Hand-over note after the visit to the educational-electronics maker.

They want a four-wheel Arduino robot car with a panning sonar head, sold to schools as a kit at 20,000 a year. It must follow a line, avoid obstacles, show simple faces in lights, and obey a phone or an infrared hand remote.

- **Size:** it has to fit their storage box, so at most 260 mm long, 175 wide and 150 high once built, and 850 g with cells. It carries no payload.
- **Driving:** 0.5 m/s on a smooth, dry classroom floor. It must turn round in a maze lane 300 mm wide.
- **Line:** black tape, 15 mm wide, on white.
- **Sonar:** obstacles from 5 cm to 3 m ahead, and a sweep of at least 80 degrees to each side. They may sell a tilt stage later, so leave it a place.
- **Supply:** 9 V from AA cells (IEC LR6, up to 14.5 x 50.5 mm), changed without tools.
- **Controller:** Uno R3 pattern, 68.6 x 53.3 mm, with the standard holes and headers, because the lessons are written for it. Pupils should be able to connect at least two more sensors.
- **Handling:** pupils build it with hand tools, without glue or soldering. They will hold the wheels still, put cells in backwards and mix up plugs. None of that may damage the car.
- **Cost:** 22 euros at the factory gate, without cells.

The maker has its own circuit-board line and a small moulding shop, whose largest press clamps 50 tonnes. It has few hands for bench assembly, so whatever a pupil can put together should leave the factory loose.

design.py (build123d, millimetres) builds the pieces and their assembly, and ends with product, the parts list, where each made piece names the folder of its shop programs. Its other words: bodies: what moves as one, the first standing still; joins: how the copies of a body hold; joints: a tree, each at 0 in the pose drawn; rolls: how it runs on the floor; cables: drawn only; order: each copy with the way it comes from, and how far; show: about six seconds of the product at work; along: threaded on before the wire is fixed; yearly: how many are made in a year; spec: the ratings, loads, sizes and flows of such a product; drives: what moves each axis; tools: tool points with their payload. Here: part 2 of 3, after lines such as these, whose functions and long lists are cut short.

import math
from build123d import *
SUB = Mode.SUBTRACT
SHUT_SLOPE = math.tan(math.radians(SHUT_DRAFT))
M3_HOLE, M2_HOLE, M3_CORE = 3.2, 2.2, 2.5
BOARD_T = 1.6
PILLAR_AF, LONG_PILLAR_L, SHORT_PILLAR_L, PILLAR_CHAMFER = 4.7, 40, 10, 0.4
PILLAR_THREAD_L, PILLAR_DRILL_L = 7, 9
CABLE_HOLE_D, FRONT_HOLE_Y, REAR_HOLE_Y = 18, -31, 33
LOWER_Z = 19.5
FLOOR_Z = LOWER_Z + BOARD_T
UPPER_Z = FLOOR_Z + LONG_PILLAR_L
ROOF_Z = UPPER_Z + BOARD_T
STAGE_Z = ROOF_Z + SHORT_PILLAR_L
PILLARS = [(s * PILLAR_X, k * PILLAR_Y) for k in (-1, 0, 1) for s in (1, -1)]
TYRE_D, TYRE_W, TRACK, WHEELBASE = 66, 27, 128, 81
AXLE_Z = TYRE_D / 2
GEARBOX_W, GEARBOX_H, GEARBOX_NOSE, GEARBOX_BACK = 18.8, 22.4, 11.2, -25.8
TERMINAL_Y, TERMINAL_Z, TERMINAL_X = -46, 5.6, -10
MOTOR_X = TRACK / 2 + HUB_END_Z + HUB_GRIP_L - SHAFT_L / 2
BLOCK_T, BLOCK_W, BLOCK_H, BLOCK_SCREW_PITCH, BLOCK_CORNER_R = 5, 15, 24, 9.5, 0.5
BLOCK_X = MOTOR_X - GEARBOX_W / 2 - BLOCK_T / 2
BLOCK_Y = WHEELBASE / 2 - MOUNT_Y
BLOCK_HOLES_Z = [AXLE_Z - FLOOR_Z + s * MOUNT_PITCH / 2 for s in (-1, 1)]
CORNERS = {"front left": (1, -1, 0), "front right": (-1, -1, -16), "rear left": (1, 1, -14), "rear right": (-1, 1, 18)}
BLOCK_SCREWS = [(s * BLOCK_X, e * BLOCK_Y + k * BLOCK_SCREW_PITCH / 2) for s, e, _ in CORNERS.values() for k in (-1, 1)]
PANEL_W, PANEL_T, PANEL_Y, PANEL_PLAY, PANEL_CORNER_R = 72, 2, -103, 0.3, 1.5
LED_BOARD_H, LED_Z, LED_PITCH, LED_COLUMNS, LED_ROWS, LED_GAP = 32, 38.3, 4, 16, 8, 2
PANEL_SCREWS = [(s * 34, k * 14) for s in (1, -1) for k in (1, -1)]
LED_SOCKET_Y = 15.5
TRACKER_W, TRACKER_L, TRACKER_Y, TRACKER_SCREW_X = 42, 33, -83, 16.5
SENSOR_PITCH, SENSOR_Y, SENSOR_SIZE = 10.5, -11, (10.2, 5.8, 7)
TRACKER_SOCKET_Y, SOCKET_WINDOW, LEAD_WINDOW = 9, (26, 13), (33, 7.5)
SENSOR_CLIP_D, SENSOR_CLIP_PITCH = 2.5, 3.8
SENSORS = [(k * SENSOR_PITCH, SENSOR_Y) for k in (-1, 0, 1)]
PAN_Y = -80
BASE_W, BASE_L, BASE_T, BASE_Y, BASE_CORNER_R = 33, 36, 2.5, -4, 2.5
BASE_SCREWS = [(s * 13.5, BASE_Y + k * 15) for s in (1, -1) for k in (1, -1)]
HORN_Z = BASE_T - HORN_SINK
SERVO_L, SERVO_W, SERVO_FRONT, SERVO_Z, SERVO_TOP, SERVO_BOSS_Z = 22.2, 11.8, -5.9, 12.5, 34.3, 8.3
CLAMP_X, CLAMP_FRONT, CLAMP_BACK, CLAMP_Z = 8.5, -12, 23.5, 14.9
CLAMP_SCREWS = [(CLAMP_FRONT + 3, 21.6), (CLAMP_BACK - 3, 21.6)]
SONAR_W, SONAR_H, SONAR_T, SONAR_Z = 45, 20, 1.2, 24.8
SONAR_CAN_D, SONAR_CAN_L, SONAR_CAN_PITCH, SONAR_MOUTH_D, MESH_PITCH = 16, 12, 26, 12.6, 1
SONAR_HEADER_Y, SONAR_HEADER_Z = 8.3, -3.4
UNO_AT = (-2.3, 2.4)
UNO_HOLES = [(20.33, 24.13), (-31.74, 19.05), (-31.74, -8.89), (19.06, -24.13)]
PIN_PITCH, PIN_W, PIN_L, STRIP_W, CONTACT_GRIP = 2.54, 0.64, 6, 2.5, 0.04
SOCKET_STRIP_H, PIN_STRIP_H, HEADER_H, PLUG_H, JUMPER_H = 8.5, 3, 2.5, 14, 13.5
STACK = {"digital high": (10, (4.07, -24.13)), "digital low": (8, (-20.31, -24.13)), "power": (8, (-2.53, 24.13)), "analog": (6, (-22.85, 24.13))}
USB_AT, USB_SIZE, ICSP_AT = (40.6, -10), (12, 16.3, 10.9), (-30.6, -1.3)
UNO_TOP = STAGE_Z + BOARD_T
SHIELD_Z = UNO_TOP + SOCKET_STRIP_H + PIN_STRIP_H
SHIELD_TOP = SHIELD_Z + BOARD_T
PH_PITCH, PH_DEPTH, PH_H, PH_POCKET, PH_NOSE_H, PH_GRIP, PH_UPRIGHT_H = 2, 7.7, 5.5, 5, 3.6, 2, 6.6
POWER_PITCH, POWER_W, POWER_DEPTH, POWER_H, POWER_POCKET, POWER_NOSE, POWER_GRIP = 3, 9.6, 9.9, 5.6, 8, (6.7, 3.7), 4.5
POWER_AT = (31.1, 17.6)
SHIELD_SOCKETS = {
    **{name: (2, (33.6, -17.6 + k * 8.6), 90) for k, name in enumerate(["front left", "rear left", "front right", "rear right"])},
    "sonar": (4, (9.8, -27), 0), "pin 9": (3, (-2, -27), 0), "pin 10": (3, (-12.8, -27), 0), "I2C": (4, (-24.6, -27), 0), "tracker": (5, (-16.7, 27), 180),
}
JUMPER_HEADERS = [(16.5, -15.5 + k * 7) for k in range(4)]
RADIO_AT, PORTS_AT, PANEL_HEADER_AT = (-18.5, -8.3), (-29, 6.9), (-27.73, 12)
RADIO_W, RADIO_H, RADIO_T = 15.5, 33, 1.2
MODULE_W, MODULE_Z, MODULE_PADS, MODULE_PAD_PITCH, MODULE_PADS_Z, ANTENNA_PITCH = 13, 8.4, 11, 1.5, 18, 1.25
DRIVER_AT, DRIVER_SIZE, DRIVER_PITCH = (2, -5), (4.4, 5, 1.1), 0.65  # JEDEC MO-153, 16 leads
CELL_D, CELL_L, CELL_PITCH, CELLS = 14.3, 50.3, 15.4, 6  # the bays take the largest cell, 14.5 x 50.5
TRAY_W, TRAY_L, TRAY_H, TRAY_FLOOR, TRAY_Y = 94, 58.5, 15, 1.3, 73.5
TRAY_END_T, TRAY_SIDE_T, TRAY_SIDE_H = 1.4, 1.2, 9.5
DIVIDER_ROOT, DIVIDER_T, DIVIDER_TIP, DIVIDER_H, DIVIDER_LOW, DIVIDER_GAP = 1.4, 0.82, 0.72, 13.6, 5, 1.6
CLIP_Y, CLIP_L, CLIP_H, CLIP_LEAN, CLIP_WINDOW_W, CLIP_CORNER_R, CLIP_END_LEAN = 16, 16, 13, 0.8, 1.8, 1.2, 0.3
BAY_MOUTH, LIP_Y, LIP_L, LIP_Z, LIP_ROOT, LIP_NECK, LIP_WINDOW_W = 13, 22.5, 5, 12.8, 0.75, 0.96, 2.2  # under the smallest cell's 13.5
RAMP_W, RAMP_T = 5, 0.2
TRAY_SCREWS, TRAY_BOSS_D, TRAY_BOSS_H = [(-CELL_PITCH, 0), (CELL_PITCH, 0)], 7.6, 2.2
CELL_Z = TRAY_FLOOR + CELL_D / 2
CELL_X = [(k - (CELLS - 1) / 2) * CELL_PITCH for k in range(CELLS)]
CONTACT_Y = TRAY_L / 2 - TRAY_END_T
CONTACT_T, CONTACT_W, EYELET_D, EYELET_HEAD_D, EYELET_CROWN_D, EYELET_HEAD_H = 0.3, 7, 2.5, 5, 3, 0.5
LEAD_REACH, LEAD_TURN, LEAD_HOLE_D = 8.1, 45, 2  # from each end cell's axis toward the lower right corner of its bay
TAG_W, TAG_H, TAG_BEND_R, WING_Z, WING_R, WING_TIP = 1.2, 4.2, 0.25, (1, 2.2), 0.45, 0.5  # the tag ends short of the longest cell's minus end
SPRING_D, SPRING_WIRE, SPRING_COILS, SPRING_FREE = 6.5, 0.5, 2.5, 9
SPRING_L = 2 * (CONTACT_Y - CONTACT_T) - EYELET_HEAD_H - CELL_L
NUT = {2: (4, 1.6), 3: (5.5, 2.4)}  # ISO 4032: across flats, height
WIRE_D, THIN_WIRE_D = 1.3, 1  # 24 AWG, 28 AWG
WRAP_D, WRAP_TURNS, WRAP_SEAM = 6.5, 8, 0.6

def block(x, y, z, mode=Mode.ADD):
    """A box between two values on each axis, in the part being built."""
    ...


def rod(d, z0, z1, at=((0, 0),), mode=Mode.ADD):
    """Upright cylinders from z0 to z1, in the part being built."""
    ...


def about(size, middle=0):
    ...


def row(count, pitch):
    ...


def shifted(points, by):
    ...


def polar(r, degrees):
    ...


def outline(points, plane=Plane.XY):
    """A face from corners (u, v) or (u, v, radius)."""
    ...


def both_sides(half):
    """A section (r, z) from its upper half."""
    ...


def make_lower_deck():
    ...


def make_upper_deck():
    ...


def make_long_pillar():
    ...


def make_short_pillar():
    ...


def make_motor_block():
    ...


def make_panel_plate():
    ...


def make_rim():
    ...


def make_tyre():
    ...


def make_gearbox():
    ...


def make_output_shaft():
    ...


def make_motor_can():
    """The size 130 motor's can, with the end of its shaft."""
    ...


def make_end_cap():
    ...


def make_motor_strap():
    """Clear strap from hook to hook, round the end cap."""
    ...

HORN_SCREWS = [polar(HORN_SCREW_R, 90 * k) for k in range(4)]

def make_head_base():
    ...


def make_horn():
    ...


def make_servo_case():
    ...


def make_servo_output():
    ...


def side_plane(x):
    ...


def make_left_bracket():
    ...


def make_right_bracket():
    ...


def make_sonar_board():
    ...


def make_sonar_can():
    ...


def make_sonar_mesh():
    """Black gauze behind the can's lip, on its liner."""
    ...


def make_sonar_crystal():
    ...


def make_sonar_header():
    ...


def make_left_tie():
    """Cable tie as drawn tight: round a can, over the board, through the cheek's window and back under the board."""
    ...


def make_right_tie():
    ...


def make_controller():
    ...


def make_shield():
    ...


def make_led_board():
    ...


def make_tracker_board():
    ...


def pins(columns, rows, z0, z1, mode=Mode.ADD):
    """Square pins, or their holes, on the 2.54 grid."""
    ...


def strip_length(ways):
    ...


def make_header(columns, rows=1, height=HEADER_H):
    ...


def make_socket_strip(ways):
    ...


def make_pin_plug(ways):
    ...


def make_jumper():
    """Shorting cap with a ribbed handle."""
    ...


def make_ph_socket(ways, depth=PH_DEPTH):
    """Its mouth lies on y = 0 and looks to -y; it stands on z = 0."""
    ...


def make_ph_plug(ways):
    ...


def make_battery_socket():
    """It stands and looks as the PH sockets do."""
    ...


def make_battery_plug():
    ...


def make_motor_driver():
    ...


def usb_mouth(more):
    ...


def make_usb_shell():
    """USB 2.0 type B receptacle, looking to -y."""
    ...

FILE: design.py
def make_usb_insert():
    with BuildPart() as insert:
        extrude(usb_mouth(0.7), 11, dir=(0, 1, 0))
        extrude(usb_mouth(0), 9, dir=(0, 1, 0), mode=SUB)
        block(about(5.6), (0.8, 9), about(3.2, USB_SIZE[2] / 2))
    return insert.part


def make_line_sensor():
    w, d, h = SENSOR_SIZE
    with BuildPart() as sensor:
        block(about(w), about(d), (0, h - 1.8))
        chamfer(sensor.edges().group_by(Axis.Z)[-1].filter_by(Axis.Y), 0.9)
        block(about(0.5), about(d - 1.6), (h - 1.8, h))
        for y in about(SENSOR_CLIP_PITCH):  # legs that stand in the board
            block(about(1.5), about(1, y), (-BOARD_T - 0.8, 0))
        with Locations((-2.1, 0, h - 1.9)):
            Sphere(1.5)
    return sensor.part


def make_line_emitter():
    with BuildPart() as dome:
        with Locations((2.1, 0, SENSOR_SIZE[2] - 1.9)):
            Sphere(1.5)
        split(bisect_by=Plane.XY.offset(SENSOR_SIZE[2] - 1.8))
    return dome.part


# The DX-BT24 radio: its pins lie along x, its origin is where it seats on the socket, and its module looks to +y
def module_pads():
    """The module's soldered edge pads (x, z): up both sides and along its foot."""
    return [(x, MODULE_PADS_Z + z) for x in about(MODULE_W) for z in row(MODULE_PADS, MODULE_PAD_PITCH)] + [(x, MODULE_Z) for x in row(8, MODULE_PAD_PITCH)]


def make_radio_carrier():
    with BuildPart() as carrier:
        block(about(RADIO_W), (-RADIO_T - 0.4, -0.4), (HEADER_H, HEADER_H + RADIO_H))
        for x, z, w in ((-5.5, 5.6, 3), (0.5, 5.2, 2.8), (4.6, 5.2, 1.6)):
            block(about(w, x), (-0.4, 0.8), about(w, z))
        with BuildSketch(Plane.XZ.offset(-0.8)):  # button
            with Locations((-5.5, 5.6)):
                Circle(0.8)
        extrude(amount=-0.5)
        with BuildSketch(Plane.XZ.offset(0.4)):
            with Locations(*module_pads()):
                Circle(0.45)
        extrude(amount=-0.6)
    return carrier.part


def make_radio_header():
    with BuildPart() as header:
        block(about(strip_length(6)), about(STRIP_W), (0, HEADER_H))
        pins(6, 1, -PIN_L, 0)
    return header.part


def make_radio_module():
    top = HEADER_H + RADIO_H - 0.2
    crest, trough, legs = top - 0.8, top - 3.6, row(9, ANTENNA_PITCH)
    with BuildPart() as module:
        block(about(MODULE_W), (-0.4, 0.4), (MODULE_Z, top))
        with BuildSketch(Plane.XZ):
            with Locations(*module_pads()):
                Circle(0.45)
        extrude(amount=1, both=True, mode=SUB)
        # meander antenna and its feed
        for k, x in enumerate(legs):
            block(about(0.5, x), (0.4, 0.6), (trough - (0 if k else 2.4), crest))
            block((x, x + ANTENNA_PITCH), (0.4, 0.6), (trough, trough + 0.5) if k % 2 else (crest - 0.5, crest))
    return module.part


def make_radio_screen():
    with BuildPart() as screen:
        w = MODULE_W / 2 - 0.7
        extrude(outline([(-w, 9.4, 0.5), (w, 9.4, 0.5), (w, 29, 0.5), (2.3, 29, 0.5), (2.3, 26.8), (-w, 26.8, 0.5)], Plane.XZ.offset(-0.4)), 1.8, dir=(0, 1, 0))
        chamfer(screen.edges().group_by(Axis.Y)[-1], 0.3)
    return screen.part


# ================================================================ battery tray
def tray_clip_section(side):
    """The side wall where it rises and leans in over the end cell."""
    out, inner = TRAY_W / 2 - 0.1, TRAY_W / 2 - TRAY_SIDE_T + 0.1
    corners = [(inner, TRAY_SIDE_H), (out, TRAY_SIDE_H), (out - 0.1, TRAY_SIDE_H + 1.2), (out - CLIP_LEAN - 0.2, CLIP_H), (inner - CLIP_LEAN - 0.1, CLIP_H), (inner - CLIP_LEAN - 0.1, CLIP_H - 0.6), (inner, TRAY_SIDE_H + 1.2)]
    return [(side * u, v) for u, v in corners]


LIPS = [(x, y) for x in row(CELLS - 1, CELL_PITCH) for y in about(2 * LIP_Y)]
LIP_W = CELL_PITCH - BAY_MOUTH
LIP_FLANK = [(LIP_ROOT / 2, 0), (LIP_NECK / 2, LIP_Z - 0.9), (LIP_W / 2, LIP_Z)]
PLUS_END = [-1, 1] * (CELLS // 2)  # the end of the tray at which each cell has its plus
END_CELLS = [(CELL_X[0], CELL_Z), (CELL_X[-1], CELL_Z)]


def across_tray(flank, x):
    """The corners of a section, from its +x flank."""
    return [(x + u, v) for u, v in flank] + [(x - u, v) for u, v in flank[::-1]]


def clip_ends(middle, low, corner=None):
    """A clip seen from the side, with its leaning ends drawn down to the height low."""
    foot, top = CLIP_L / 2 + CLIP_END_LEAN * (TRAY_SIDE_H - low) / (CLIP_H - TRAY_SIDE_H), CLIP_L / 2 - CLIP_END_LEAN
    rounded = [corner] if corner else []
    return outline([(middle - foot, low), (middle + foot, low), (middle + top, CLIP_H, *rounded), (middle - top, CLIP_H, *rounded)], Plane.YZ)


def lip_bar(section, y):
    """A section (x, z) drawn along a lip or the window under it; its ends lean toward each other from the floor up."""
    foot, top = (LIP_L / 2 + (LIP_Z - z) * SHUT_SLOPE for z in (0, DIVIDER_H))
    with BuildPart() as bar:
        extrude(outline(section, Plane.XZ.offset(-y)), LIP_L, both=True)
        extrude(outline([(y - foot, 0), (y + foot, 0), (y + top, DIVIDER_H), (y - top, DIVIDER_H)], Plane.YZ), TRAY_W, both=True, mode=Mode.INTERSECT)
    return bar.part


def make_battery_tray():
    w, y, lean = TRAY_W / 2, TRAY_L / 2, 0.01
    with BuildPart() as end_wall:
        inner = [(CONTACT_Y - lean * CELL_Z, 0), (y, 0), (y, TRAY_H), (CONTACT_Y + lean * (TRAY_H - CELL_Z), TRAY_H)]
        extrude(outline(inner, Plane.YZ), w, both=True)
        top = w - 0.1 * TRAY_H / TRAY_SIDE_H
        extrude(outline([(-w, 0), (w, 0), (top, TRAY_H, 2.5), (-top, TRAY_H, 2.5)], Plane.XZ), TRAY_L, both=True, mode=Mode.INTERSECT)
    with BuildPart() as tray:
        side = [(w, 0), (w - 0.1, TRAY_SIDE_H), (w - TRAY_SIDE_T + 0.1, TRAY_SIDE_H), (w - TRAY_SIDE_T, TRAY_FLOOR)]
        extrude(outline(side + [(-u, v) for u, v in side[::-1]], Plane.XZ), y, both=True)
        add(end_wall.part)
        add(end_wall.part, rotation=(0, 0, 180))
        for s in (1, -1):
            for middle in (CLIP_Y, -CLIP_Y):
                with BuildPart(mode=Mode.PRIVATE) as clip:
                    extrude(outline(tray_clip_section(s), Plane.XZ.offset(-middle)), CLIP_L, both=True)
                    extrude(clip_ends(middle, TRAY_SIDE_H, CLIP_CORNER_R), TRAY_W, both=True, mode=Mode.INTERSECT)
                add(clip.part)
        # dividers: low where fingers take the cells, high at their ends, and tied to the end walls under the links
        reach, under = CONTACT_Y - DIVIDER_GAP, CELL_Z - CONTACT_W / 2 - 0.5
        half = [(y - 1, 0.5), (y - 1, under), (reach, under), (reach - 0.3, DIVIDER_H), (reach - 7, DIVIDER_H), (reach - 20, DIVIDER_LOW)]
        for x in row(CELLS - 1, CELL_PITCH):
            with BuildPart(mode=Mode.PRIVATE) as divider:
                extrude(outline(half + [(-u, v) for u, v in half[::-1]], side_plane(x)), 1, both=True)
                extrude(outline(across_tray([(DIVIDER_ROOT / 2, 0), (DIVIDER_T / 2, CELL_Z), (DIVIDER_TIP / 2, DIVIDER_H)], x), Plane.XZ), TRAY_L, both=True, mode=Mode.INTERSECT)
            add(divider.part)
        # lips that flex aside and close over both ends of every cell
        for x, middle in LIPS:
            add(lip_bar(across_tray([*LIP_FLANK, (LIP_W / 2 - 0.05, LIP_Z + 0.3), (DIVIDER_TIP / 2, DIVIDER_H)], x), middle))
        # ramps that lead each cell's pip over the edge of its contact
        foot, wall = CELL_Z + CONTACT_W / 2, CONTACT_Y + lean * CONTACT_W / 2
        for x, end in zip(CELL_X, PLUS_END):
            ramp = [(y - 1, foot), (wall, foot), (wall - RAMP_T, foot + RAMP_T), (wall + 0.05, TRAY_H - 0.5), (y - 1, TRAY_H - 0.5)]
            extrude(outline([(end * u, v) for u, v in ramp], side_plane(x)), RAMP_W / 2, both=True)
        # countersunk seats of the two screws
        with Locations(*[(*p, TRAY_BOSS_H) for p in TRAY_SCREWS]):
            Cone(TRAY_BOSS_D / 2 + 0.6, TRAY_BOSS_D / 2 + 1, DIVIDER_H, align=(Align.CENTER, Align.CENTER, Align.MIN), mode=SUB)
        rod(TRAY_BOSS_D, 0, TRAY_BOSS_H, TRAY_SCREWS)
        with Locations(*[(*p, TRAY_BOSS_H) for p in TRAY_SCREWS]):
            CounterSinkHole(M3_HOLE / 2, 3.36, TRAY_BOSS_H, 90)
        with BuildSketch(Plane.XZ):
            with Locations(*[(x, CELL_Z) for x in CELL_X]):
                Circle(EYELET_D / 2)
        extrude(amount=TRAY_L, both=True, mode=SUB)
        with BuildSketch(Plane.XZ.offset(CONTACT_Y - 0.5)):
            with Locations(*shifted(END_CELLS, polar(-LEAD_REACH, LEAD_TURN))):
                Circle(LEAD_HOLE_D / 2)
        extrude(amount=3, mode=SUB)
        for part in tray_clip_windows():
            add(part, mode=SUB)
    return tray.part


def tray_clip_windows():
    """Openings in the floor under the clips and lips, through which tapered blades of the mould reach their undersides."""
    inner, out = TRAY_W / 2 - TRAY_SIDE_T + 0.1, []
    for s in (1, -1):
        section = [(inner + 0.12, 0), (inner, TRAY_SIDE_H + 1.2), (inner - CLIP_LEAN - 0.1, CLIP_H - 0.6), (inner - CLIP_WINDOW_W, 0)]
        for middle in (CLIP_Y, -CLIP_Y):
            with BuildPart() as window:
                extrude(outline([(s * u, v) for u, v in section], Plane.XZ.offset(-middle)), CLIP_L, both=True)
                extrude(clip_ends(middle, 0), TRAY_W, both=True, mode=Mode.INTERSECT)
            out.append(window.part)
        section = [*LIP_FLANK, (LIP_ROOT / 2 + LIP_WINDOW_W, 0)]
        out += [lip_bar([(x + s * u, v) for u, v in section], y) for x, y in LIPS]
    return out


def make_contact_link():
    with BuildPart() as link:
        with BuildSketch():
            SlotCenterToCenter(CELL_PITCH, CONTACT_W)
            with GridLocations(CELL_PITCH, 1, 2, 1):
                Circle(EYELET_D / 2 + 0.05, mode=SUB)
        extrude(amount=CONTACT_T)
    return link.part


TAG_X = LEAD_REACH - WING_R  # the face of the tab's tag on which the lead lies
TAG_BEND_X = TAG_X - CONTACT_T - TAG_BEND_R


def contact_tab_corners():
    """The flat part, up to the bend of its tag."""
    r = CONTACT_W / 2
    return both_sides([(-r, r, r - 0.1), (r - 1, r, 2), (TAG_BEND_X - 0.5, TAG_W / 2), (TAG_BEND_X, TAG_W / 2)])


def make_contact_tab():
    """End contact with an upright tag: its wings are closed round the lead's insulation, and the bared end is soldered beyond them."""
    t, r = CONTACT_T, TAG_BEND_R
    with BuildPart() as tab:
        extrude(outline(contact_tab_corners()), t, dir=(0, 0, 1))
        rod(EYELET_D + 0.1, 0, t, mode=SUB)
        tag = [(TAG_BEND_X - 1, 0), (TAG_X, 0, r + t), (TAG_X, TAG_H), (TAG_X - t, TAG_H), (TAG_X - t, t, r), (TAG_BEND_X - 1, t)]
        extrude(outline(tag, Plane.XZ), TAG_W / 2, both=True)
        with BuildSketch(Plane.XY.offset(WING_Z[0])):
            with Locations((LEAD_REACH, 0)):
                SlotCenterToCenter(TAG_W, 2 * (WING_R + t), rotation=90)
                SlotCenterToCenter(TAG_W, 2 * WING_R, rotation=90, mode=SUB)
            with Locations((TAG_X + 2 * WING_R, 0)):
                Rectangle(2 * t + 0.1, TAG_W - 2 * WING_TIP, mode=SUB)
        extrude(amount=WING_Z[1] - WING_Z[0])
    return tab.part


def make_eyelet():
    """Brass eyelet as set: its coned head lies on the contact at z = 0, and its tail is split into a star."""
    grip = CONTACT_T + TRAY_END_T
    with BuildPart() as eyelet:
        revolve(outline([(0, 0), (EYELET_HEAD_D / 2, 0), (EYELET_HEAD_D / 2, 0.05), (EYELET_CROWN_D / 2, EYELET_HEAD_H), (0, EYELET_HEAD_H)], Plane.XZ), Axis.Z)
        rod(EYELET_D, -grip, 0)
        with BuildSketch(Plane.XY.offset(-grip)):
            Circle(EYELET_D / 2 + 0.2)
            with PolarLocations(EYELET_D / 2 + 0.4, 6):
                SlotOverall(1.8, 1.1)
        extrude(amount=-0.4)
        rod(EYELET_D - 0.7, -grip - 1, 1, mode=SUB)
    return eyelet.part


def make_contact_spring():
    with BuildPart() as spring:
        rod(SPRING_D, 0, SPRING_L)
        rod(SPRING_D - 2 * SPRING_WIRE, 0, SPRING_L, mode=SUB)
    return spring.part


def make_cell():
    with BuildPart() as cell:
        rod(CELL_D, 0, CELL_L - 1.2)
        chamfer(cell.edges().filter_by(GeomType.CIRCLE), 0.4)
        rod(5.1, 0, CELL_L)
    return cell.part


# ================================================================ fasteners (bought)
def make_pan_screw(d, length, head_d, head_h, point=0):
    """Cross-recessed pan head; a tapping screw has a point."""
    tip = [(0.15 * d, -length), (d / 2, point - length)] if point else [(0.38 * d, -length), (d / 2, 0.12 * d - length)]
    with BuildPart() as screw:
        section = [(0, -length), *tip, (d / 2, 0), (head_d / 2, 0), (head_d / 2, 0.75 * head_h, 0.3 * head_h), (0.25 * head_d, head_h), (0, head_h)]
        revolve(outline(section, Plane.XZ), Axis.Z)
        for plane in (Plane.XZ, Plane.YZ):
            extrude(outline([(-0.3 * head_d, head_h), (0, 0.25 * head_h), (0.3 * head_d, head_h)], plane), 0.06 * head_d, both=True, mode=SUB)
    return screw.part


def make_small_head_screw():
    """DIN 920 M3 x 6: its 4 mm head clears the header beside the Uno's fourth hole"""
    with BuildPart() as screw:
        revolve(outline([(0, -6), (1.15, -6), (1.5, -5.65), (1.5, 0), (2, 0), (2, 1.8, 0.4), (0, 1.8)], Plane.XZ), Axis.Z)
        block(about(0.8), about(4), (0.9, 1.8), SUB)
    return screw.part


def make_countersunk_screw():
    with BuildPart() as screw:
        revolve(outline([(0, 0), (3.36, 0), (1.5, -1.86), (1.5, -10), (0, -10)], Plane.XZ), Axis.Z)
        with BuildSketch():
            RegularPolygon(1, 6, major_radius=False)
        extrude(amount=-1.3, mode=SUB)
    return screw.part


def make_nut(d):
    flats, height = NUT[d]
    with BuildPart() as nut:
        with BuildSketch():
            RegularPolygon(flats / 2, 6, major_radius=False)
            Circle(d / 2, mode=SUB)
        extrude(amount=height)
    return nut.part


def make_lock_nut():
    """ISO 10511 M3."""
    with BuildPart() as nut:
        add(make_nut(3))
        rod(5.2, 0, 4)
        chamfer(nut.faces().sort_by(Axis.Z)[-1].edges(), 0.4)
        rod(3, 0, 4, mode=SUB)
    return nut.part


def make_spacer():
    with BuildPart() as spacer:
        rod(3.6, 0, LED_GAP)
        rod(M2_HOLE, 0, LED_GAP, mode=SUB)
    return spacer.part


# ================================================================ where the copies stand
def facing(at, z_dir, x_dir):
    return Plane(at, x_dir, z_dir).location


def up(points, z):
    return [Pos(x, y, z) for x, y in points]


def down(points, z):
    return [Pos(x, y, z) * Rot(180, 0, 0) for x, y in points]


def on_axle(x):
    return [facing((s * x, e * WHEELBASE / 2, AXLE_Z), (s, 0, 0), (0, 0, 1)) * Rot(0, 0, turn) for s, e, turn in CORNERS.values()]


MOTORS = [facing((s * MOTOR_X, e * WHEELBASE / 2, AXLE_Z), (0, 0, -s * e), (s, 0, 0)) for s, e, _ in CORNERS.values()]
MOTOR_BOLTS = [(s, e * BLOCK_Y, FLOOR_Z + z) for s, e, _ in CORNERS.values() for z in BLOCK_HOLES_Z]
HEAD = Pos(0, PAN_Y, STAGE_Z)
SONAR = HEAD * facing((0, CLAMP_FRONT, SONAR_Z), (0, -1, 0), (1, 0, 0))
SONAR_PLUG = SONAR * Pos(0, SONAR_HEADER_Y, SONAR_HEADER_Z) * Rot(-90, 0, 0)
PANEL = facing((0, PANEL_Y, LED_Z), (0, -1, 0), (1, 0, 0))
LED_BOARD = PANEL * Pos(0, 0, -LED_GAP - BOARD_T)
LED_SOCKET = LED_BOARD * Pos(0, LED_SOCKET_Y, 0) * Rot(180, 0, 0)
TRACKER = Pos(0, TRACKER_Y, LOWER_Z) * Rot(0, 180, 0)
TRACKER_SOCKET = Pos(0, TRACKER_Y + TRACKER_SOCKET_Y - PH_H / 2, LOWER_Z + PH_UPRIGHT_H) * Rot(-90, 0, 0)
TRACKER_SCREWS = [(TRACKER_SCREW_X, TRACKER_Y), (-TRACKER_SCREW_X, TRACKER_Y)]
ON_UNO, UNDER_SHIELD, ON_SHIELD = (Pos(*UNO_AT, z) for z in (UNO_TOP, SHIELD_Z, SHIELD_TOP))
USB = ON_UNO * Pos(*USB_AT) * Rot(0, 0, 90)
SOCKETS = {name: ON_SHIELD * Pos(*at) * Rot(0, 0, turn) for name, (_, at, turn) in SHIELD_SOCKETS.items()}
BATTERY_SOCKET = ON_SHIELD * Pos(*POWER_AT) * Rot(0, 0, 90)
RADIO = ON_SHIELD * Pos(*RADIO_AT, SOCKET_STRIP_H) * Rot(0, 0, 90)
SERVO_PLUG = ON_SHIELD * Pos(PORTS_AT[0], PORTS_AT[1] + PIN_PITCH, HEADER_H)
PANEL_PLUG = ON_SHIELD * Pos(*PANEL_HEADER_AT, HEADER_H)
TRAY = Pos(0, TRAY_Y, ROOF_Z)
SHORT_PILLARS = shifted(BASE_SCREWS, (0, PAN_Y)) + shifted(UNO_HOLES, UNO_AT)


def sockets(ways):
    return [SOCKETS[name] for name, (n, *_) in SHIELD_SOCKETS.items() if n == ways]


def strips(ways, on):
    return [on * Pos(*at) for n, at in STACK.values() if n == ways]


def jumpers(side):
    """The left motors' caps lie across the car and the right motors' along it, which reverses those."""
    return [ON_SHIELD * Pos(*at, HEADER_H) * Rot(0, 0, -90 * (k > 1)) * Pos(0, side * PIN_PITCH / 2) for k, at in enumerate(JUMPER_HEADERS)]


def on_end_wall(x, end, off=0):
    """On the inside of the tray's front (-1) or rear (+1) wall, looking at the cells."""
    return TRAY * facing((x, end * (CONTACT_Y - off), CELL_Z), (0, -end, 0), (1, 0, 0))


LINKS = [on_end_wall(x, -PLUS_END[k]) for k, x in enumerate(row(CELLS - 1, CELL_PITCH))]
TABS = [on_end_wall(x, -1) * Rot(0, 0, 180 - LEAD_TURN) for x, _ in END_CELLS]
SHORT_SCREWS = {
    "long pillars, below": down(PILLARS, LOWER_Z),
    "long pillars, above": up(PILLARS, ROOF_Z),
    "blocks": down(BLOCK_SCREWS, LOWER_Z),
    "short pillars, below": down(SHORT_PILLARS, UPPER_Z),
    "head base": up(SHORT_PILLARS[:4], STAGE_Z + BASE_T),
    "controller": up(SHORT_PILLARS[4:-1], UNO_TOP),
}
M3_NUTS = {
    "tracker": up(TRACKER_SCREWS, FLOOR_Z),
    "tray": down(shifted(TRAY_SCREWS, (0, TRAY_Y)), UPPER_Z),
}


def copies(piece, places):
    return [place * piece for place in places]


if __name__ == "__main__":
    jumper, ph_socket, ph_plug = make_jumper(), {n: make_ph_socket(n) for n in (2, 3, 4, 5)}, {n: make_ph_plug(n) for n in (2, 4, 5)}
    cans = [SONAR * Pos(x, 0, SONAR_T) for x in about(SONAR_CAN_PITCH)]
    sensors = [TRACKER * Pos(*at, BOARD_T) for at in SENSORS]
    flipped = Rot(180, 0, 0)
    assembly = Compound(children=[
        Pos(0, 0, LOWER_Z) * make_lower_deck(),  # Lower deck-1
        Pos(0, 0, UPPER_Z) * make_upper_deck(),  # Upper deck-1
        *copies(make_long_pillar(), up(PILLARS, FLOOR_Z)),  # Long pillar
        *copies(make_short_pillar(), up(SHORT_PILLARS, ROOF_Z)),  # Short pillar
        *copies(make_motor_block(), up([(s * BLOCK_X, e * BLOCK_Y) for s, e, _ in CORNERS.values()], FLOOR_Z)),  # Motor block
        *copies(make_gearbox(), MOTORS),  # Gearbox
        *copies(make_motor_can(), MOTORS),  # Motor can
        *copies(make_end_cap(), MOTORS),  # Motor end cap
        *copies(make_motor_strap(), MOTORS),  # Motor strap
        *copies(make_output_shaft(), on_axle(MOTOR_X)),  # Output shaft
        *copies(make_rim(), on_axle(TRACK / 2)),  # Rim
        *copies(make_tyre(), on_axle(TRACK / 2)),  # Tyre
        PANEL * make_panel_plate(),  # Panel plate-1
        LED_BOARD * make_led_board(),  # LED board-1
        *copies(make_spacer(), [PANEL * Pos(*at, -LED_GAP) for at in PANEL_SCREWS]),  # Panel spacer
        TRACKER * make_tracker_board(),  # Tracker board-1
        *copies(make_line_sensor(), sensors),  # Line sensor
        *copies(make_line_emitter(), sensors),  # Line emitter
        HEAD * make_head_base(),  # Head base-1
        HEAD * make_horn(),  # Horn-1
        HEAD * make_servo_case(),  # Servo case-1
        HEAD * make_servo_output(),  # Servo output-1
        HEAD * make_left_bracket(),  # Left bracket-1
        HEAD * make_right_bracket(),  # Right bracket-1
        SONAR * make_sonar_board(),  # Sonar board-1
        *copies(make_sonar_can(), cans),  # Sonar can
        *copies(make_sonar_mesh(), cans),  # Sonar mesh
        SONAR * Pos(0, -7.3, SONAR_T) * make_sonar_crystal(),  # Sonar crystal-1
        SONAR * make_sonar_header(),  # Sonar header-1
        HEAD * make_left_tie(),  # Left tie-1
        HEAD * make_right_tie(),  # Right tie-1
        Pos(*UNO_AT, STAGE_Z) * make_controller(),  # Controller-1
        USB * make_usb_shell(),  # USB shell-1
        USB * make_usb_insert(),  # USB insert-1
        ON_UNO * Pos(*ICSP_AT) * make_header(2, 3),  # Programming header-1
        *copies(make_socket_strip(10), strips(10, ON_UNO)),  # Socket strip 10
        *copies(make_socket_strip(8), strips(8, ON_UNO)),  # Socket strip 8
        *copies(make_socket_strip(6), strips(6, ON_UNO)),  # Socket strip 6
        UNDER_SHIELD * make_shield(),  # Shield-1
        *copies(make_header(10, 1, PIN_STRIP_H), [p * flipped for p in strips(10, UNDER_SHIELD)]),  # Pin strip 10
        *copies(make_header(8, 1, PIN_STRIP_H), [p * flipped for p in strips(8, UNDER_SHIELD)]),  # Pin strip 8
        *copies(make_header(6, 1, PIN_STRIP_H), [p * flipped for p in strips(6, UNDER_SHIELD)]),  # Pin strip 6
        ON_SHIELD * Pos(*DRIVER_AT) * make_motor_driver(),  # Motor driver-1
        *copies(make_header(2, 2), [ON_SHIELD * Pos(*at) for at in JUMPER_HEADERS]),  # Jumper header
        *copies(jumper, jumpers(-1)),  # Red jumper
        *copies(jumper, jumpers(1)),  # Blue jumper
        ON_SHIELD * Pos(*PORTS_AT) * make_header(3, 3),  # Servo header-1
        ON_SHIELD * Pos(*PANEL_HEADER_AT) * make_header(4),  # Panel header-1
        RADIO * Pos(0, 0, -SOCKET_STRIP_H) * make_socket_strip(4),  # Radio socket-1

        RADIO * make_radio_carrier(),  # Radio carrier-1
        RADIO * make_radio_header(),  # Radio header-1
        RADIO * make_radio_module(),  # Radio module-1
        RADIO * make_radio_screen(),  # Radio screen-1
        *copies(ph_socket[2], sockets(2)),  # Socket 2
        *copies(ph_socket[3], sockets(3)),  # Socket 3
        *copies(ph_socket[4], [*sockets(4), LED_SOCKET]),  # Socket 4
        *copies(ph_socket[5], sockets(5)),  # Socket 5
        TRACKER_SOCKET * make_ph_socket(5, PH_UPRIGHT_H),  # Tracker socket-1
        *copies(ph_plug[2], sockets(2)),  # Plug 2
        BATTERY_SOCKET * make_battery_socket(),  # Battery socket-1
        BATTERY_SOCKET * make_battery_plug(),  # Battery plug-1
        *copies(ph_plug[4], [SOCKETS["sonar"], LED_SOCKET]),  # Plug 4
        *copies(ph_plug[5], [SOCKETS["tracker"], TRACKER_SOCKET]),  # Plug 5
        SERVO_PLUG * make_pin_plug(3),  # Pin plug 3-1
        *copies(make_pin_plug(4), [SONAR_PLUG, PANEL_PLUG]),  # Pin plug 4
        TRAY * make_battery_tray(),  # Battery tray-1
        *copies(make_contact_link(), LINKS),  # Contact link
        *copies(make_contact_tab(), TABS),  # Contact tab
        *copies(make_eyelet(), [on_end_wall(x, end, CONTACT_T) for end in (-1, 1) for x in CELL_X]),  # Eyelet
        *copies(make_contact_spring(), [on_end_wall(x, -end, CONTACT_T) for x, end in zip(CELL_X, PLUS_END)]),  # Contact spring
        # the user's cells, which the kit is sold without
        *copies(make_cell(), [on_end_wall(x, -end, CONTACT_T + SPRING_L) for x, end in zip(CELL_X, PLUS_END)]),  # Cell
        *copies(make_pan_screw(3, 6, 5.6, 2.4), sum(SHORT_SCREWS.values(), [])),  # Short screw
        Pos(*SHORT_PILLARS[-1], UNO_TOP) * make_small_head_screw(),  # Small-head screw-1
        *copies(make_pan_screw(3, 8, 5.6, 2.4), down(TRACKER_SCREWS, LOWER_Z - BOARD_T)),  # Tracker screw
        *copies(make_pan_screw(3, 30, 5.6, 2.4), [facing((s * (MOTOR_X + GEARBOX_W / 2), y, z), (s, 0, 0), (0, 1, 0)) for s, y, z in MOTOR_BOLTS]),  # Motor screw
        *copies(make_countersunk_screw(), [TRAY * Pos(*at, TRAY_BOSS_H) for at in TRAY_SCREWS]),  # Tray screw
        *copies(make_lock_nut(), [facing((s * (BLOCK_X - BLOCK_T / 2), y, z), (-s, 0, 0), (0, 1, 0)) for s, y, z in MOTOR_BOLTS]),  # Motor nut
        *copies(make_nut(3), sum(M3_NUTS.values(), [])),  # Nut
        *copies(make_pan_screw(2, 8, 4, 1.6), [PANEL * Pos(*at, PANEL_T) for at in PANEL_SCREWS]),  # Panel screw
        *copies(make_nut(2), [LED_BOARD * Pos(*at) * flipped for at in PANEL_SCREWS]),  # Panel nut
        *copies(make_pan_screw(2.2, 15, 4.2, 1.8, 1.8), [HEAD * facing((CLAMP_X, y, z), (1, 0, 0), (0, 1, 0)) for y, z in CLAMP_SCREWS]),  # Bracket screw
        *copies(make_pan_screw(1.4, 5, 2.7, 1.2, 1.1), [HEAD * p for p in down(HORN_SCREWS, 0)]),  # Horn screw
        HEAD * Pos(0, 0, HORN_Z) * flipped * make_pan_screw(2, 6, 3.8, 1.7, 1.6),  # Servo screw-1
    ])


# ================================================================ electrics
# Rails
#   Battery: six AA cells, 9 V new and 6 V spent; tray tabs -> red and black leads -> shield's battery socket (5 A) -> polarity guard
#     -> resettable fuse -> power transistor, whose gate the slide switch works. Driving takes about 1 A, turning on the spot nearly 2 A,
#     held wheels over 2 A, and 3.3 A if the servo stalls too. The fuse holds 2 A and may stay closed at 3.3 A, which the battery plug bears.
#   VM: the switched battery, to the bridge and the two converters. Nothing else feeds it, so the switch stops wheels and servo on any supply.
#   VS: 5 V from the shield's step-down converter, 2 A, for the servo and the two spare rows of its header, which have the same pin-out.
#   VIN: VM through a diode, which keeps the controller's jack and USB off the cells and the drives; a step-up converter holds it
#     at 6.6 V when the motors pull the cells down, 0.3 A.
#   +5 V: the controller's regulator or USB, 0.3 A, for the processor, sonar, tracker, LED panel, radio and infrared receiver.
#     A TVS array at the USB socket guards its data lines and supply
# Loads
#   Left motors: channel A of the bridge on D2 and D5, through the jumper caps, 24 AWG pairs. Whatever the program does, the bridge
#     chops at 1.33 A a channel: 0.67 A, 3.6 V and 0.05 N m for each stalled motor, and 1.3 W in the chip for all four.
#   Right motors: channel B on D4 and D6, the same way.
#   Servo (0.65 A stalled, its potentiometer inside): A3, three wires in the spiral wrap.
#   Sonar (15 mA): D12 and D13, four wires in the spiral wrap.
#   LED panel (0.13 A): A4 and A5, four wires through the front hole.
#   Line tracker (0.06 A): D11, D7 and D8, five wires through the rear hole.
#   Radio (10 mA): RX and TX, in its socket. Infrared receiver: D3, on the shield.
def spot(place, x=0, y=0, z=0):
    return (place * Pos(x, y, z)).position


def heading(place, *way):
    return spot(place, *way) - spot(place)


def cable(finish, points, leaves, arrives, d=WIRE_D, on_head=0):
    """A lead through points; the first on_head of them turn with the head."""
    points = [Vector(p) for p in points]
    chords = [b - a for a, b in zip(points, points[1:])]
    ways = [Vector(leaves), *(a.normalized() * b.length + b.normalized() * a.length for a, b in zip(chords, chords[1:])), Vector(arrives)]
    return {"d": d, "finish": f"{finish} plastic", "through": [["head" if k < on_head else "frame", list(p), list(w.normalized())] for k, (p, w) in enumerate(zip(points, ways))]}


def ribbon(colours, route, leaves, arrives, d=WIRE_D, on_head=0, crossed=None):
    """Wires side by side; each row of the route is the middle and the step from one wire to the next.
    crossed: the row from which they lie in another order, and that order."""
    change, later = crossed or (0, colours)
    places = row(len(colours), 1)
    return [cable(colour, [Vector(at) + Vector(step) * places[(colours if n < change else later).index(colour)] for n, (at, step) in enumerate(route)], leaves, arrives, d, on_head)
            for colour in colours]


def bend(end, radius, toward):
    """The rows of a quarter turn that rises from a plug and runs off along +y or -y."""
    at, step = end
    return [end] + [(at + (0, toward * (radius - u), v), step) for u, v in (polar(radius, angle) for angle in (30, 60, 90))]


def ph_end(place):
    return spot(place, 0, -PH_GRIP, PH_H / 2), heading(place, PH_PITCH, 0, 0)


def pin_end(place):
    return spot(place, 0, 0, PLUG_H), heading(place, PIN_PITCH, 0, 0)


def motor_leads(k, name):
    """From the solder tags inward, along under the upper deck, up through the rear hole and round the controller's corner.
    Red runs from the same tag of each motor to the same pin of each socket, so that a side's two wheels turn together."""
    side, end, _ = CORNERS[name]
    socket, lane = ph_end(SOCKETS[name]), 3 - list(SHIELD_SOCKETS).index(name)
    x, y = (1, 4)[side > 0], REAR_HOLE_Y + end * 3
    tags = spot(MOTORS[k], TERMINAL_X, TERMINAL_Y)
    to_red = heading(MOTORS[k], 0, 0, 1)
    route = [(tags, to_red * 2 * TERMINAL_Z), ((side * 20, end * 84, 36), to_red * 7), ((side * 14, end * 75, 47), to_red + (0, -side, 0))]
    if end < 0:
        route += [((side * 13, -55, 53), (1.4, 0, 0)), ((side * 10, 10, 52), (1.4, 0, 0))]
    route += [((x + side * 1.5, y + end * 7, 53), (1.4, 0, 0)), ((x + side * 0.5, y, UPPER_Z), (1.4, 0, 0))]
    near, high = (30.5, 33.5, 36.5)[min(lane, 2)], 66 + 1.6 * (lane == 3)
    mouth = socket[0]
    route += [((x + 8, (y + near) / 2, high + 1), (0.6, -1.2, 0)), ((26, near + 1, high), (0, -1.4, 0)), ((38 + lane * 0.7, near - 1 - lane, 74 - lane), (0, -1.4, 0)),
              ((42.5, (mouth.Y + 34) / 2, 84), (0, -1.2, -0.8)), (mouth + (6, 2.6, -0.8), (0, -1.6, 0)), (mouth, -socket[1])]
    return ribbon(("black", "red"), route, (-side, 0, 0), (-1, 0, 0))


def wrap_turns():
    """The spiral wrap round seven wires, turn by turn; its seams are drawn square"""
    line = Spline(*WRAP)
    ends = [(k / WRAP_TURNS, (k + 1) / WRAP_TURNS - WRAP_SEAM / line.length) for k in range(WRAP_TURNS)]
    return [cable("black", [line @ a, line @ b], line % a, line % b, d=WRAP_D) for a, b in ends]


WRAP = [(3, -80, 126), (3, -68.6, 123.6), (4, -58.6, 117), (5, -49, 105), (5, -40, 90.5), (4.5, -31.5, 75.5), (4, -26.5, 68.3)]
WRAP_STEP, TEAL = (WIRE_D, 0, 0), "#139a8a"
SONAR_ROUTE = [pin_end(SONAR_PLUG), ((0.6, -86.6, 124.6), (2.1, 0, 0)), *((Vector(p) + (0, 0.4, 0.6), WRAP_STEP) for p in WRAP),
               ((7, -19, 65.5), (1.1, -0.6, 0)), ((17, -13.5, 65.5), (0, -1.3, 0)), ((26, -20, 66.3), (-1.3, 0, 0)), ((22.5, -28, 71), (-1.1, 0.6, 0)),
               ((15, -32.5, 80), (-1.4, 0, 0)), ((9.5, -31.8, 87.3), (-1.7, 0, 0)), (ph_end(SOCKETS["sonar"])[0], -ph_end(SOCKETS["sonar"])[1])]
SLACK_COIL = [((-39.2 - k * 0.55, *shifted([polar(6, 60 * k - 90)], (-9, 69.8))[0]), WRAP_STEP) for k in range(7)]
SERVO_ROUTE = [((0, PAN_Y + SERVO_FRONT + 1.6, STAGE_Z + SERVO_TOP), WRAP_STEP), ((0.5, -85, 117), WRAP_STEP), *((Vector(p) - (0, 0.6, 0.8), WRAP_STEP) for p in WRAP),
               ((-2, -20, 64.8), (0.8, 1, 0)), ((-16, -19, 64.8), (0, 1.3, 0)), ((-31, -22.5, 64.5), (0, 1.3, 0)), ((-37.6, -18, 64), (1, 0.8, 0)),
               *SLACK_COIL, ((-42.4, -0.5, 67.5), WRAP_STEP), ((-40.6, 3.5, 81), WRAP_STEP), ((-37.4, 1.5, 96), WRAP_STEP),
               ((-32, 3, 105.6), (2.2, 0, 0)), *bend(pin_end(SERVO_PLUG), 3.8, -1)[::-1]]
PANEL_ROUTE = [*bend(ph_end(LED_SOCKET), 4.2, 1), ((0, -86, 60), (1.6, 0, 0)), ((0, -70, 58), WRAP_STEP), ((-1, -42, 55.5), WRAP_STEP), ((-3.5, -32.5, 61.8), (1.2, 0.5, 0)),
               ((-12, -28, 66), (0.3, 1.3, 0)), ((-29, -26, 65), (0, 1.3, 0)), ((-38.6, -21, 69), (1, 0.8, 0)), ((-39.6, -9, 81), (0.6, 1, -0.6)),
               ((-36.8, -2, 97), (0.9, 0.9, 0)), ((-32.5, 4.5, 106.8), (2, 0, 0)), *bend(pin_end(PANEL_PLUG), 4.6, -1)[::-1]]
# half a twist between the decks brings each wire to its own pin
TRACKER_ROUTE = [ph_end(TRACKER_SOCKET), ((1, -72, 39), (1.5, 0, 0)), ((2, -61, 49), WRAP_STEP), ((0, -20, 50), (0, 0, WIRE_D)), ((-3, 20, 51), (-WIRE_D, 0, 0)),
                 ((-4.5, 32, 61.5), (-WIRE_D, 0, 0)), ((-12, 38, 68.5), (-1.1, -0.7, 0)), ((-18, 41.5, 79), (-WIRE_D, 0, 0)), ((-19, 38.5, 87.6), (-1.6, 0, 0)), ph_end(SOCKETS["tracker"])]
# from the tip of each tag, through its wings and the wall
BATTERY_TABS = [[spot(tab, TAG_X + WIRE_D / 2, 0, z) for z in (TAG_H - 0.5, -TRAY_END_T)] for tab in TABS]
BATTERY_PINS = [spot(BATTERY_SOCKET, s * POWER_PITCH / 2, -POWER_GRIP, POWER_H / 2) for s in (1, -1)]
CABLES = [
    *(wire for k, name in enumerate(CORNERS) for wire in motor_leads(k, name)),
    cable("red", [*BATTERY_TABS[0], (-42.5, 40.4, 65), (-37, 38.4, 64.4), (-25, 38.6, 64), (0, 42.5, 63.8), (27, 39.5, 65), (39, 35, 73), (42.5, 28, 83), (39.5, 23.2, 89.3), BATTERY_PINS[0]], (0, -1, 0), (-1, 0, 0)),
    cable("black", [*BATTERY_TABS[1], (34, 40.4, 66.8), (39.5, 35, 75.5), (42.5, 26, 84), (39.5, 20.3, 89.3), BATTERY_PINS[1]], (0, -1, 0), (-1, 0, 0)),
    # ground, echo, trigger and 5 V at the sonar; ground, 5 V, trigger and echo at the shield
    *ribbon(("black", TEAL, "blue", "red"), SONAR_ROUTE, (0, 0, 1), (0, 1, 0), on_head=2, crossed=(6, ("black", "red", "blue", TEAL))),
    *ribbon(("orange", "red", "brown"), SERVO_ROUTE, (0, 0, 1), (0, 0, -1), THIN_WIRE_D, on_head=2),  # signal, 5 V, ground
    *ribbon(("black", "red", "white", "brown"), PANEL_ROUTE, (0, 0, 1), (0, 0, -1), THIN_WIRE_D),  # ground, 5 V, data, clock
    *ribbon(("black", "red", "yellow", "green", "blue"), TRACKER_ROUTE, (0, 0, 1), (0, -1, 0)),  # ground, 5 V, three outputs
    *wrap_turns(),
]


# ================================================================ product
def named(piece, count, first=1):
    return [f"{piece}-{first + k}" for k in range(count)]


def of(piece, groups, group):
    """The names of one group among a piece's copies."""
    before = sum(len(groups[g]) for g in list(groups)[:list(groups).index(group)])
    return named(piece, len(groups[group]), before + 1)


def screws(group):
    return of("Short screw", SHORT_SCREWS, group)


def put(names, way=None, travel=20, **more):
    names = [names] if isinstance(names, str) else list(names)
    return {"put": names, **({"from": list(way), "travel": travel} if way else {}), **more}


def group(name, *steps):
    return {"group": name, "steps": list(steps)}


def made(folder, material, finish, **more):
    return {"folder": folder, "material": material, "finish": finish, **more}


def bought(name, finish, grams, material="PA6", **more):
    return {"bought": name, "finish": finish, "material": material, "grams": grams, **more}


def m3(z0, z1, male=False):
    return {"male": male, "d": 3, "pitch": 0.5, "from": [0, 0, z0], "to": [0, 0, z1]}


UP, DOWN, LEFT, RIGHT, FRONT, REAR = (0, 0, 1), (0, 0, -1), (1, 0, 0), (-1, 0, 0), (0, -1, 0), (0, 1, 0)
YELLOW, PALE_YELLOW, CREAM = "#f5cf0e plastic", "#ecd937 plastic", "#efdfc0 plastic"
TT_MOTOR = "TT gear motor, size 130 brushed with 48:1 gearbox, 3 to 6 V 1.1 A, 200 rpm"
SERVO = "SG90 micro servo with potentiometer, 5 V 0.65 A, 0.18 N m"
HC_SR04 = "HC-SR04 ultrasonic sensor module, 5 V 15 mA"
BT24 = "DX-BT24 Bluetooth module, 3.6 to 6 V 10 mA"
TCRT5000 = "TCRT5000 reflective infrared sensor"
USB_B = "USB 2.0 type B receptacle"
MOTOR_PARTS = ("Gearbox", "Motor can", "Motor end cap", "Motor strap", "Output shaft")
SONAR_PARTS = ["Sonar board-1", *named("Sonar can", 2), *named("Sonar mesh", 2), "Sonar crystal-1", "Sonar header-1"]
RADIO_PARTS = ["Radio carrier-1", "Radio header-1", "Radio module-1", "Radio screen-1"]
STRIPS = ["10-1", "8-1", "8-2", "6-1"]
SHIELD_HEADERS = [*named("Jumper header", 4), "Servo header-1", "Panel header-1", "Radio socket-1", "Battery socket-1"]
SHIELD_PH = [*named("Socket 2", 4), *named("Socket 3", 2), *named("Socket 4", 2), "Socket 5-1"]
WHEELS = list(enumerate(CORNERS, 1))
# the contact that each cell's spring stands on
SPRING_SEATS = ["Contact link-1", "Contact link-2", "Contact link-3", "Contact link-4", "Contact link-5", "Contact tab-2"]

product = {
    "name": "Four-wheel Arduino smart robot car",
    "yearly": 20000,
    "pieces": {
        "Lower deck": made("lower_deck", "FR4", "black"),
        "Upper deck": made("upper_deck", "FR4", "black"),
        "Motor block": made("motor_block", "aluminium 6063-T6", "aluminium"),
        "Rim": made("rim", "ABS", YELLOW),
        "Tyre": made("tyre", "rubber NR", "black rubber"),
        "Panel plate": made("panel_plate", "acrylic", "smoked clear"),
        "LED board": made("led_board", "FR4", "black"),
        "Tracker board": made("tracker_board", "FR4", "black"),
        "Controller": made("controller", "FR4", "black"),
        "Shield": made("shield", "FR4", "black"),
        "Head base": made("head_base", "ABS", "black plastic"),
        "Horn": made("horn", "PA6", "white plastic"),  # moulded with the head, in place of the horn packed with the servo
        "Left bracket": made("left_bracket", "ABS", "black plastic"),
        "Right bracket": made("right_bracket", "ABS", "black plastic"),
        "Battery tray": made("battery_tray", "PP", "black plastic"),
        "Contact link": made("contact_link", "brass C260", "nickel"),
        "Contact tab": made("contact_tab", "brass C260", "nickel"),
        "Contact spring": made("contact_spring", "spring steel", "nickel"),
        "Gearbox": bought(TT_MOTOR, PALE_YELLOW, 11, "ABS"),
        "Motor can": bought(TT_MOTOR, "zinc steel", 15, "steel DC01"),
        "Motor end cap": bought(TT_MOTOR, "black plastic", 1.7),
        "Motor strap": bought(TT_MOTOR, "clear", 0.5, "PVC"),
        "Output shaft": bought(TT_MOTOR, "white plastic", 1.8, "acetal (POM)"),
        "Servo case": bought(SERVO, "black plastic", 8.5, "ABS"),
        "Servo output": bought(SERVO, "white plastic", 0.5, "acetal (POM)"),
        "Sonar board": bought(HC_SR04, "#1160a8 plastic", 3, "FR4"),
        "Sonar can": bought(HC_SR04, "aluminium", 2, "aluminium 5052-H32"),
        "Sonar mesh": bought(HC_SR04, "black plastic", 0.2),
        "Sonar crystal": bought(HC_SR04, "nickel", 0.5, "steel DC01"),
        "Sonar header": bought(HC_SR04, "tin", 0.4, "brass C260"),
        "Radio carrier": bought(BT24, "#1c5f8c plastic", 1.6, "FR4"),
        "Radio header": bought(BT24, "black plastic", 0.5),
        "Radio module": bought(BT24, "#157a62 plastic", 0.7, "FR4"),
        "Radio screen": bought(BT24, "nickel", 0.7, "steel DC01"),
        "Line sensor": bought(TCRT5000, "black plastic", 0.4, "PC"),
        "Line emitter": bought(TCRT5000, "#3f8fd8 plastic", 0.05, "PC"),
        "USB shell": bought(USB_B, "nickel", 2.2, "brass C260"),
        "USB insert": bought(USB_B, "white plastic", 1, "PBT-GF30"),
        "Motor driver": bought("DRV8833 dual H-bridge motor driver chip, 2.7 to 10.8 V, 1.5 A rms a channel", "black plastic", 0.06, "bakelite"),
        "Programming header": bought("pin header 2 x 3, 2.54", PALE_YELLOW, 0.4),
        "Jumper header": bought("pin header 2 x 2, 2.54", PALE_YELLOW, 0.3),
        "Servo header": bought("pin header 3 x 3, 2.54", PALE_YELLOW, 0.6),
        "Panel header": bought("pin header 1 x 4, 2.54", PALE_YELLOW, 0.3),
        "Radio socket": bought("socket strip 1 x 4, 2.54", PALE_YELLOW, 0.4),
        **{f"Socket strip {n}": bought(f"socket strip 1 x {n}, 2.54", PALE_YELLOW, 0.09 * n) for n in (6, 8, 10)},
        **{f"Pin strip {n}": bought(f"surface-mount pin header 1 x {n}, 2.54", "black plastic", 0.07 * n) for n in (6, 8, 10)},
        **{f"Socket {n}": bought(f"JST S{n}B-PH-SM4 connector, 2 A", CREAM, 0.1 * n + 0.2) for n in (2, 3, 4, 5)},
        "Tracker socket": bought("JST B5B-PH-SM4 connector, 2 A", CREAM, 0.7),
        "Battery socket": bought("Molex Micro-Fit 3.0 right-angle header 1 x 2, 5 A", "black plastic", 0.6),
        "Battery plug": bought("Molex Micro-Fit 3.0 plug 1 x 2, 5 A", "black plastic", 0.4),
        **{f"Plug {n}": bought(f"JST PHR-{n} plug, 2 A", "white plastic", 0.08 * n) for n in (2, 4, 5)},
        **{f"Pin plug {n}": bought(f"crimp plug 1 x {n}, 2.54", "black plastic", 0.15 * n) for n in (3, 4)},
        "Red jumper": bought("jumper cap with handle, 2.54, red", "#d3303a plastic", 0.2),
        "Blue jumper": bought("jumper cap with handle, 2.54, blue", "#1560d0 plastic", 0.2),
        "Left tie": bought("cable tie 2.5 x 100, left", "black plastic", 0.3, flexible=True),
        "Right tie": bought("cable tie 2.5 x 100, right", "black plastic", 0.3, flexible=True),
        "Long pillar": bought("brass hex standoff M3 x 40, female both ends", "brass", 5.6, "brass C360", threads=[m3(0, PILLAR_THREAD_L), m3(LONG_PILLAR_L, LONG_PILLAR_L - PILLAR_THREAD_L)]),
        "Short pillar": bought("brass hex standoff M3 x 10, tapped through", "brass", 1.1, "brass C360", threads=[m3(0, SHORT_PILLAR_L)]),
        "Panel spacer": bought("nylon spacer 2.2 x 3.6 x 2", "black plastic", 0.01),
        "Eyelet": bought("tubular rivet 2.5 x 3", "brass", 0.1, "brass C260", set=True),
        "Cell": {"bought": "CELL AA", "finish": "black", "grams": 23},  # alkaline LR6
        "Short screw": {"bought": "ISO7045 M3x6", "finish": "nickel"},
        "Small-head screw": bought("DIN 920 M3 x 6 slotted screw with small head", "nickel", 0.4, "cold-heading steel C10C", threads=[m3(0, -6, male=True)]),
        "Tracker screw": {"bought": "ISO7045 M3x8", "finish": "nickel"},
        "Motor screw": {"bought": "ISO7045 M3x30", "finish": "nickel"},
        "Tray screw": {"bought": "ISO10642 M3x10", "finish": "nickel"},
        "Motor nut": {"bought": "ISO10511 M3", "finish": "nickel"},  # locked, since the motors shake
        "Nut": {"bought": "ISO4032 M3", "finish": "nickel"},
        "Panel screw": {"bought": "ISO7045 M2x8", "finish": "nickel"},
        "Panel nut": {"bought": "ISO4032 M2", "finish": "nickel"},
        "Bracket screw": {"bought": "TAPPING 2.2x15", "finish": "nickel"},
        "Horn screw": {"bought": "TAPPING 1.4x5", "finish": "nickel"},
        "Servo screw": {"bought": "TAPPING 2x6", "finish": "nickel"},
    },
    "bodies": {
        "frame": ["Lower deck-1"],
        **{f"{name} wheel": [f"Output shaft-{k}", f"Rim-{k}", f"Tyre-{k}"] for k, name in WHEELS},
        "head": ["Servo case-1", "Left bracket-1", "Right bracket-1", *named("Bracket screw", 2), *SONAR_PARTS, "Left tie-1", "Right tie-1", "Pin plug 4-1"],
    },
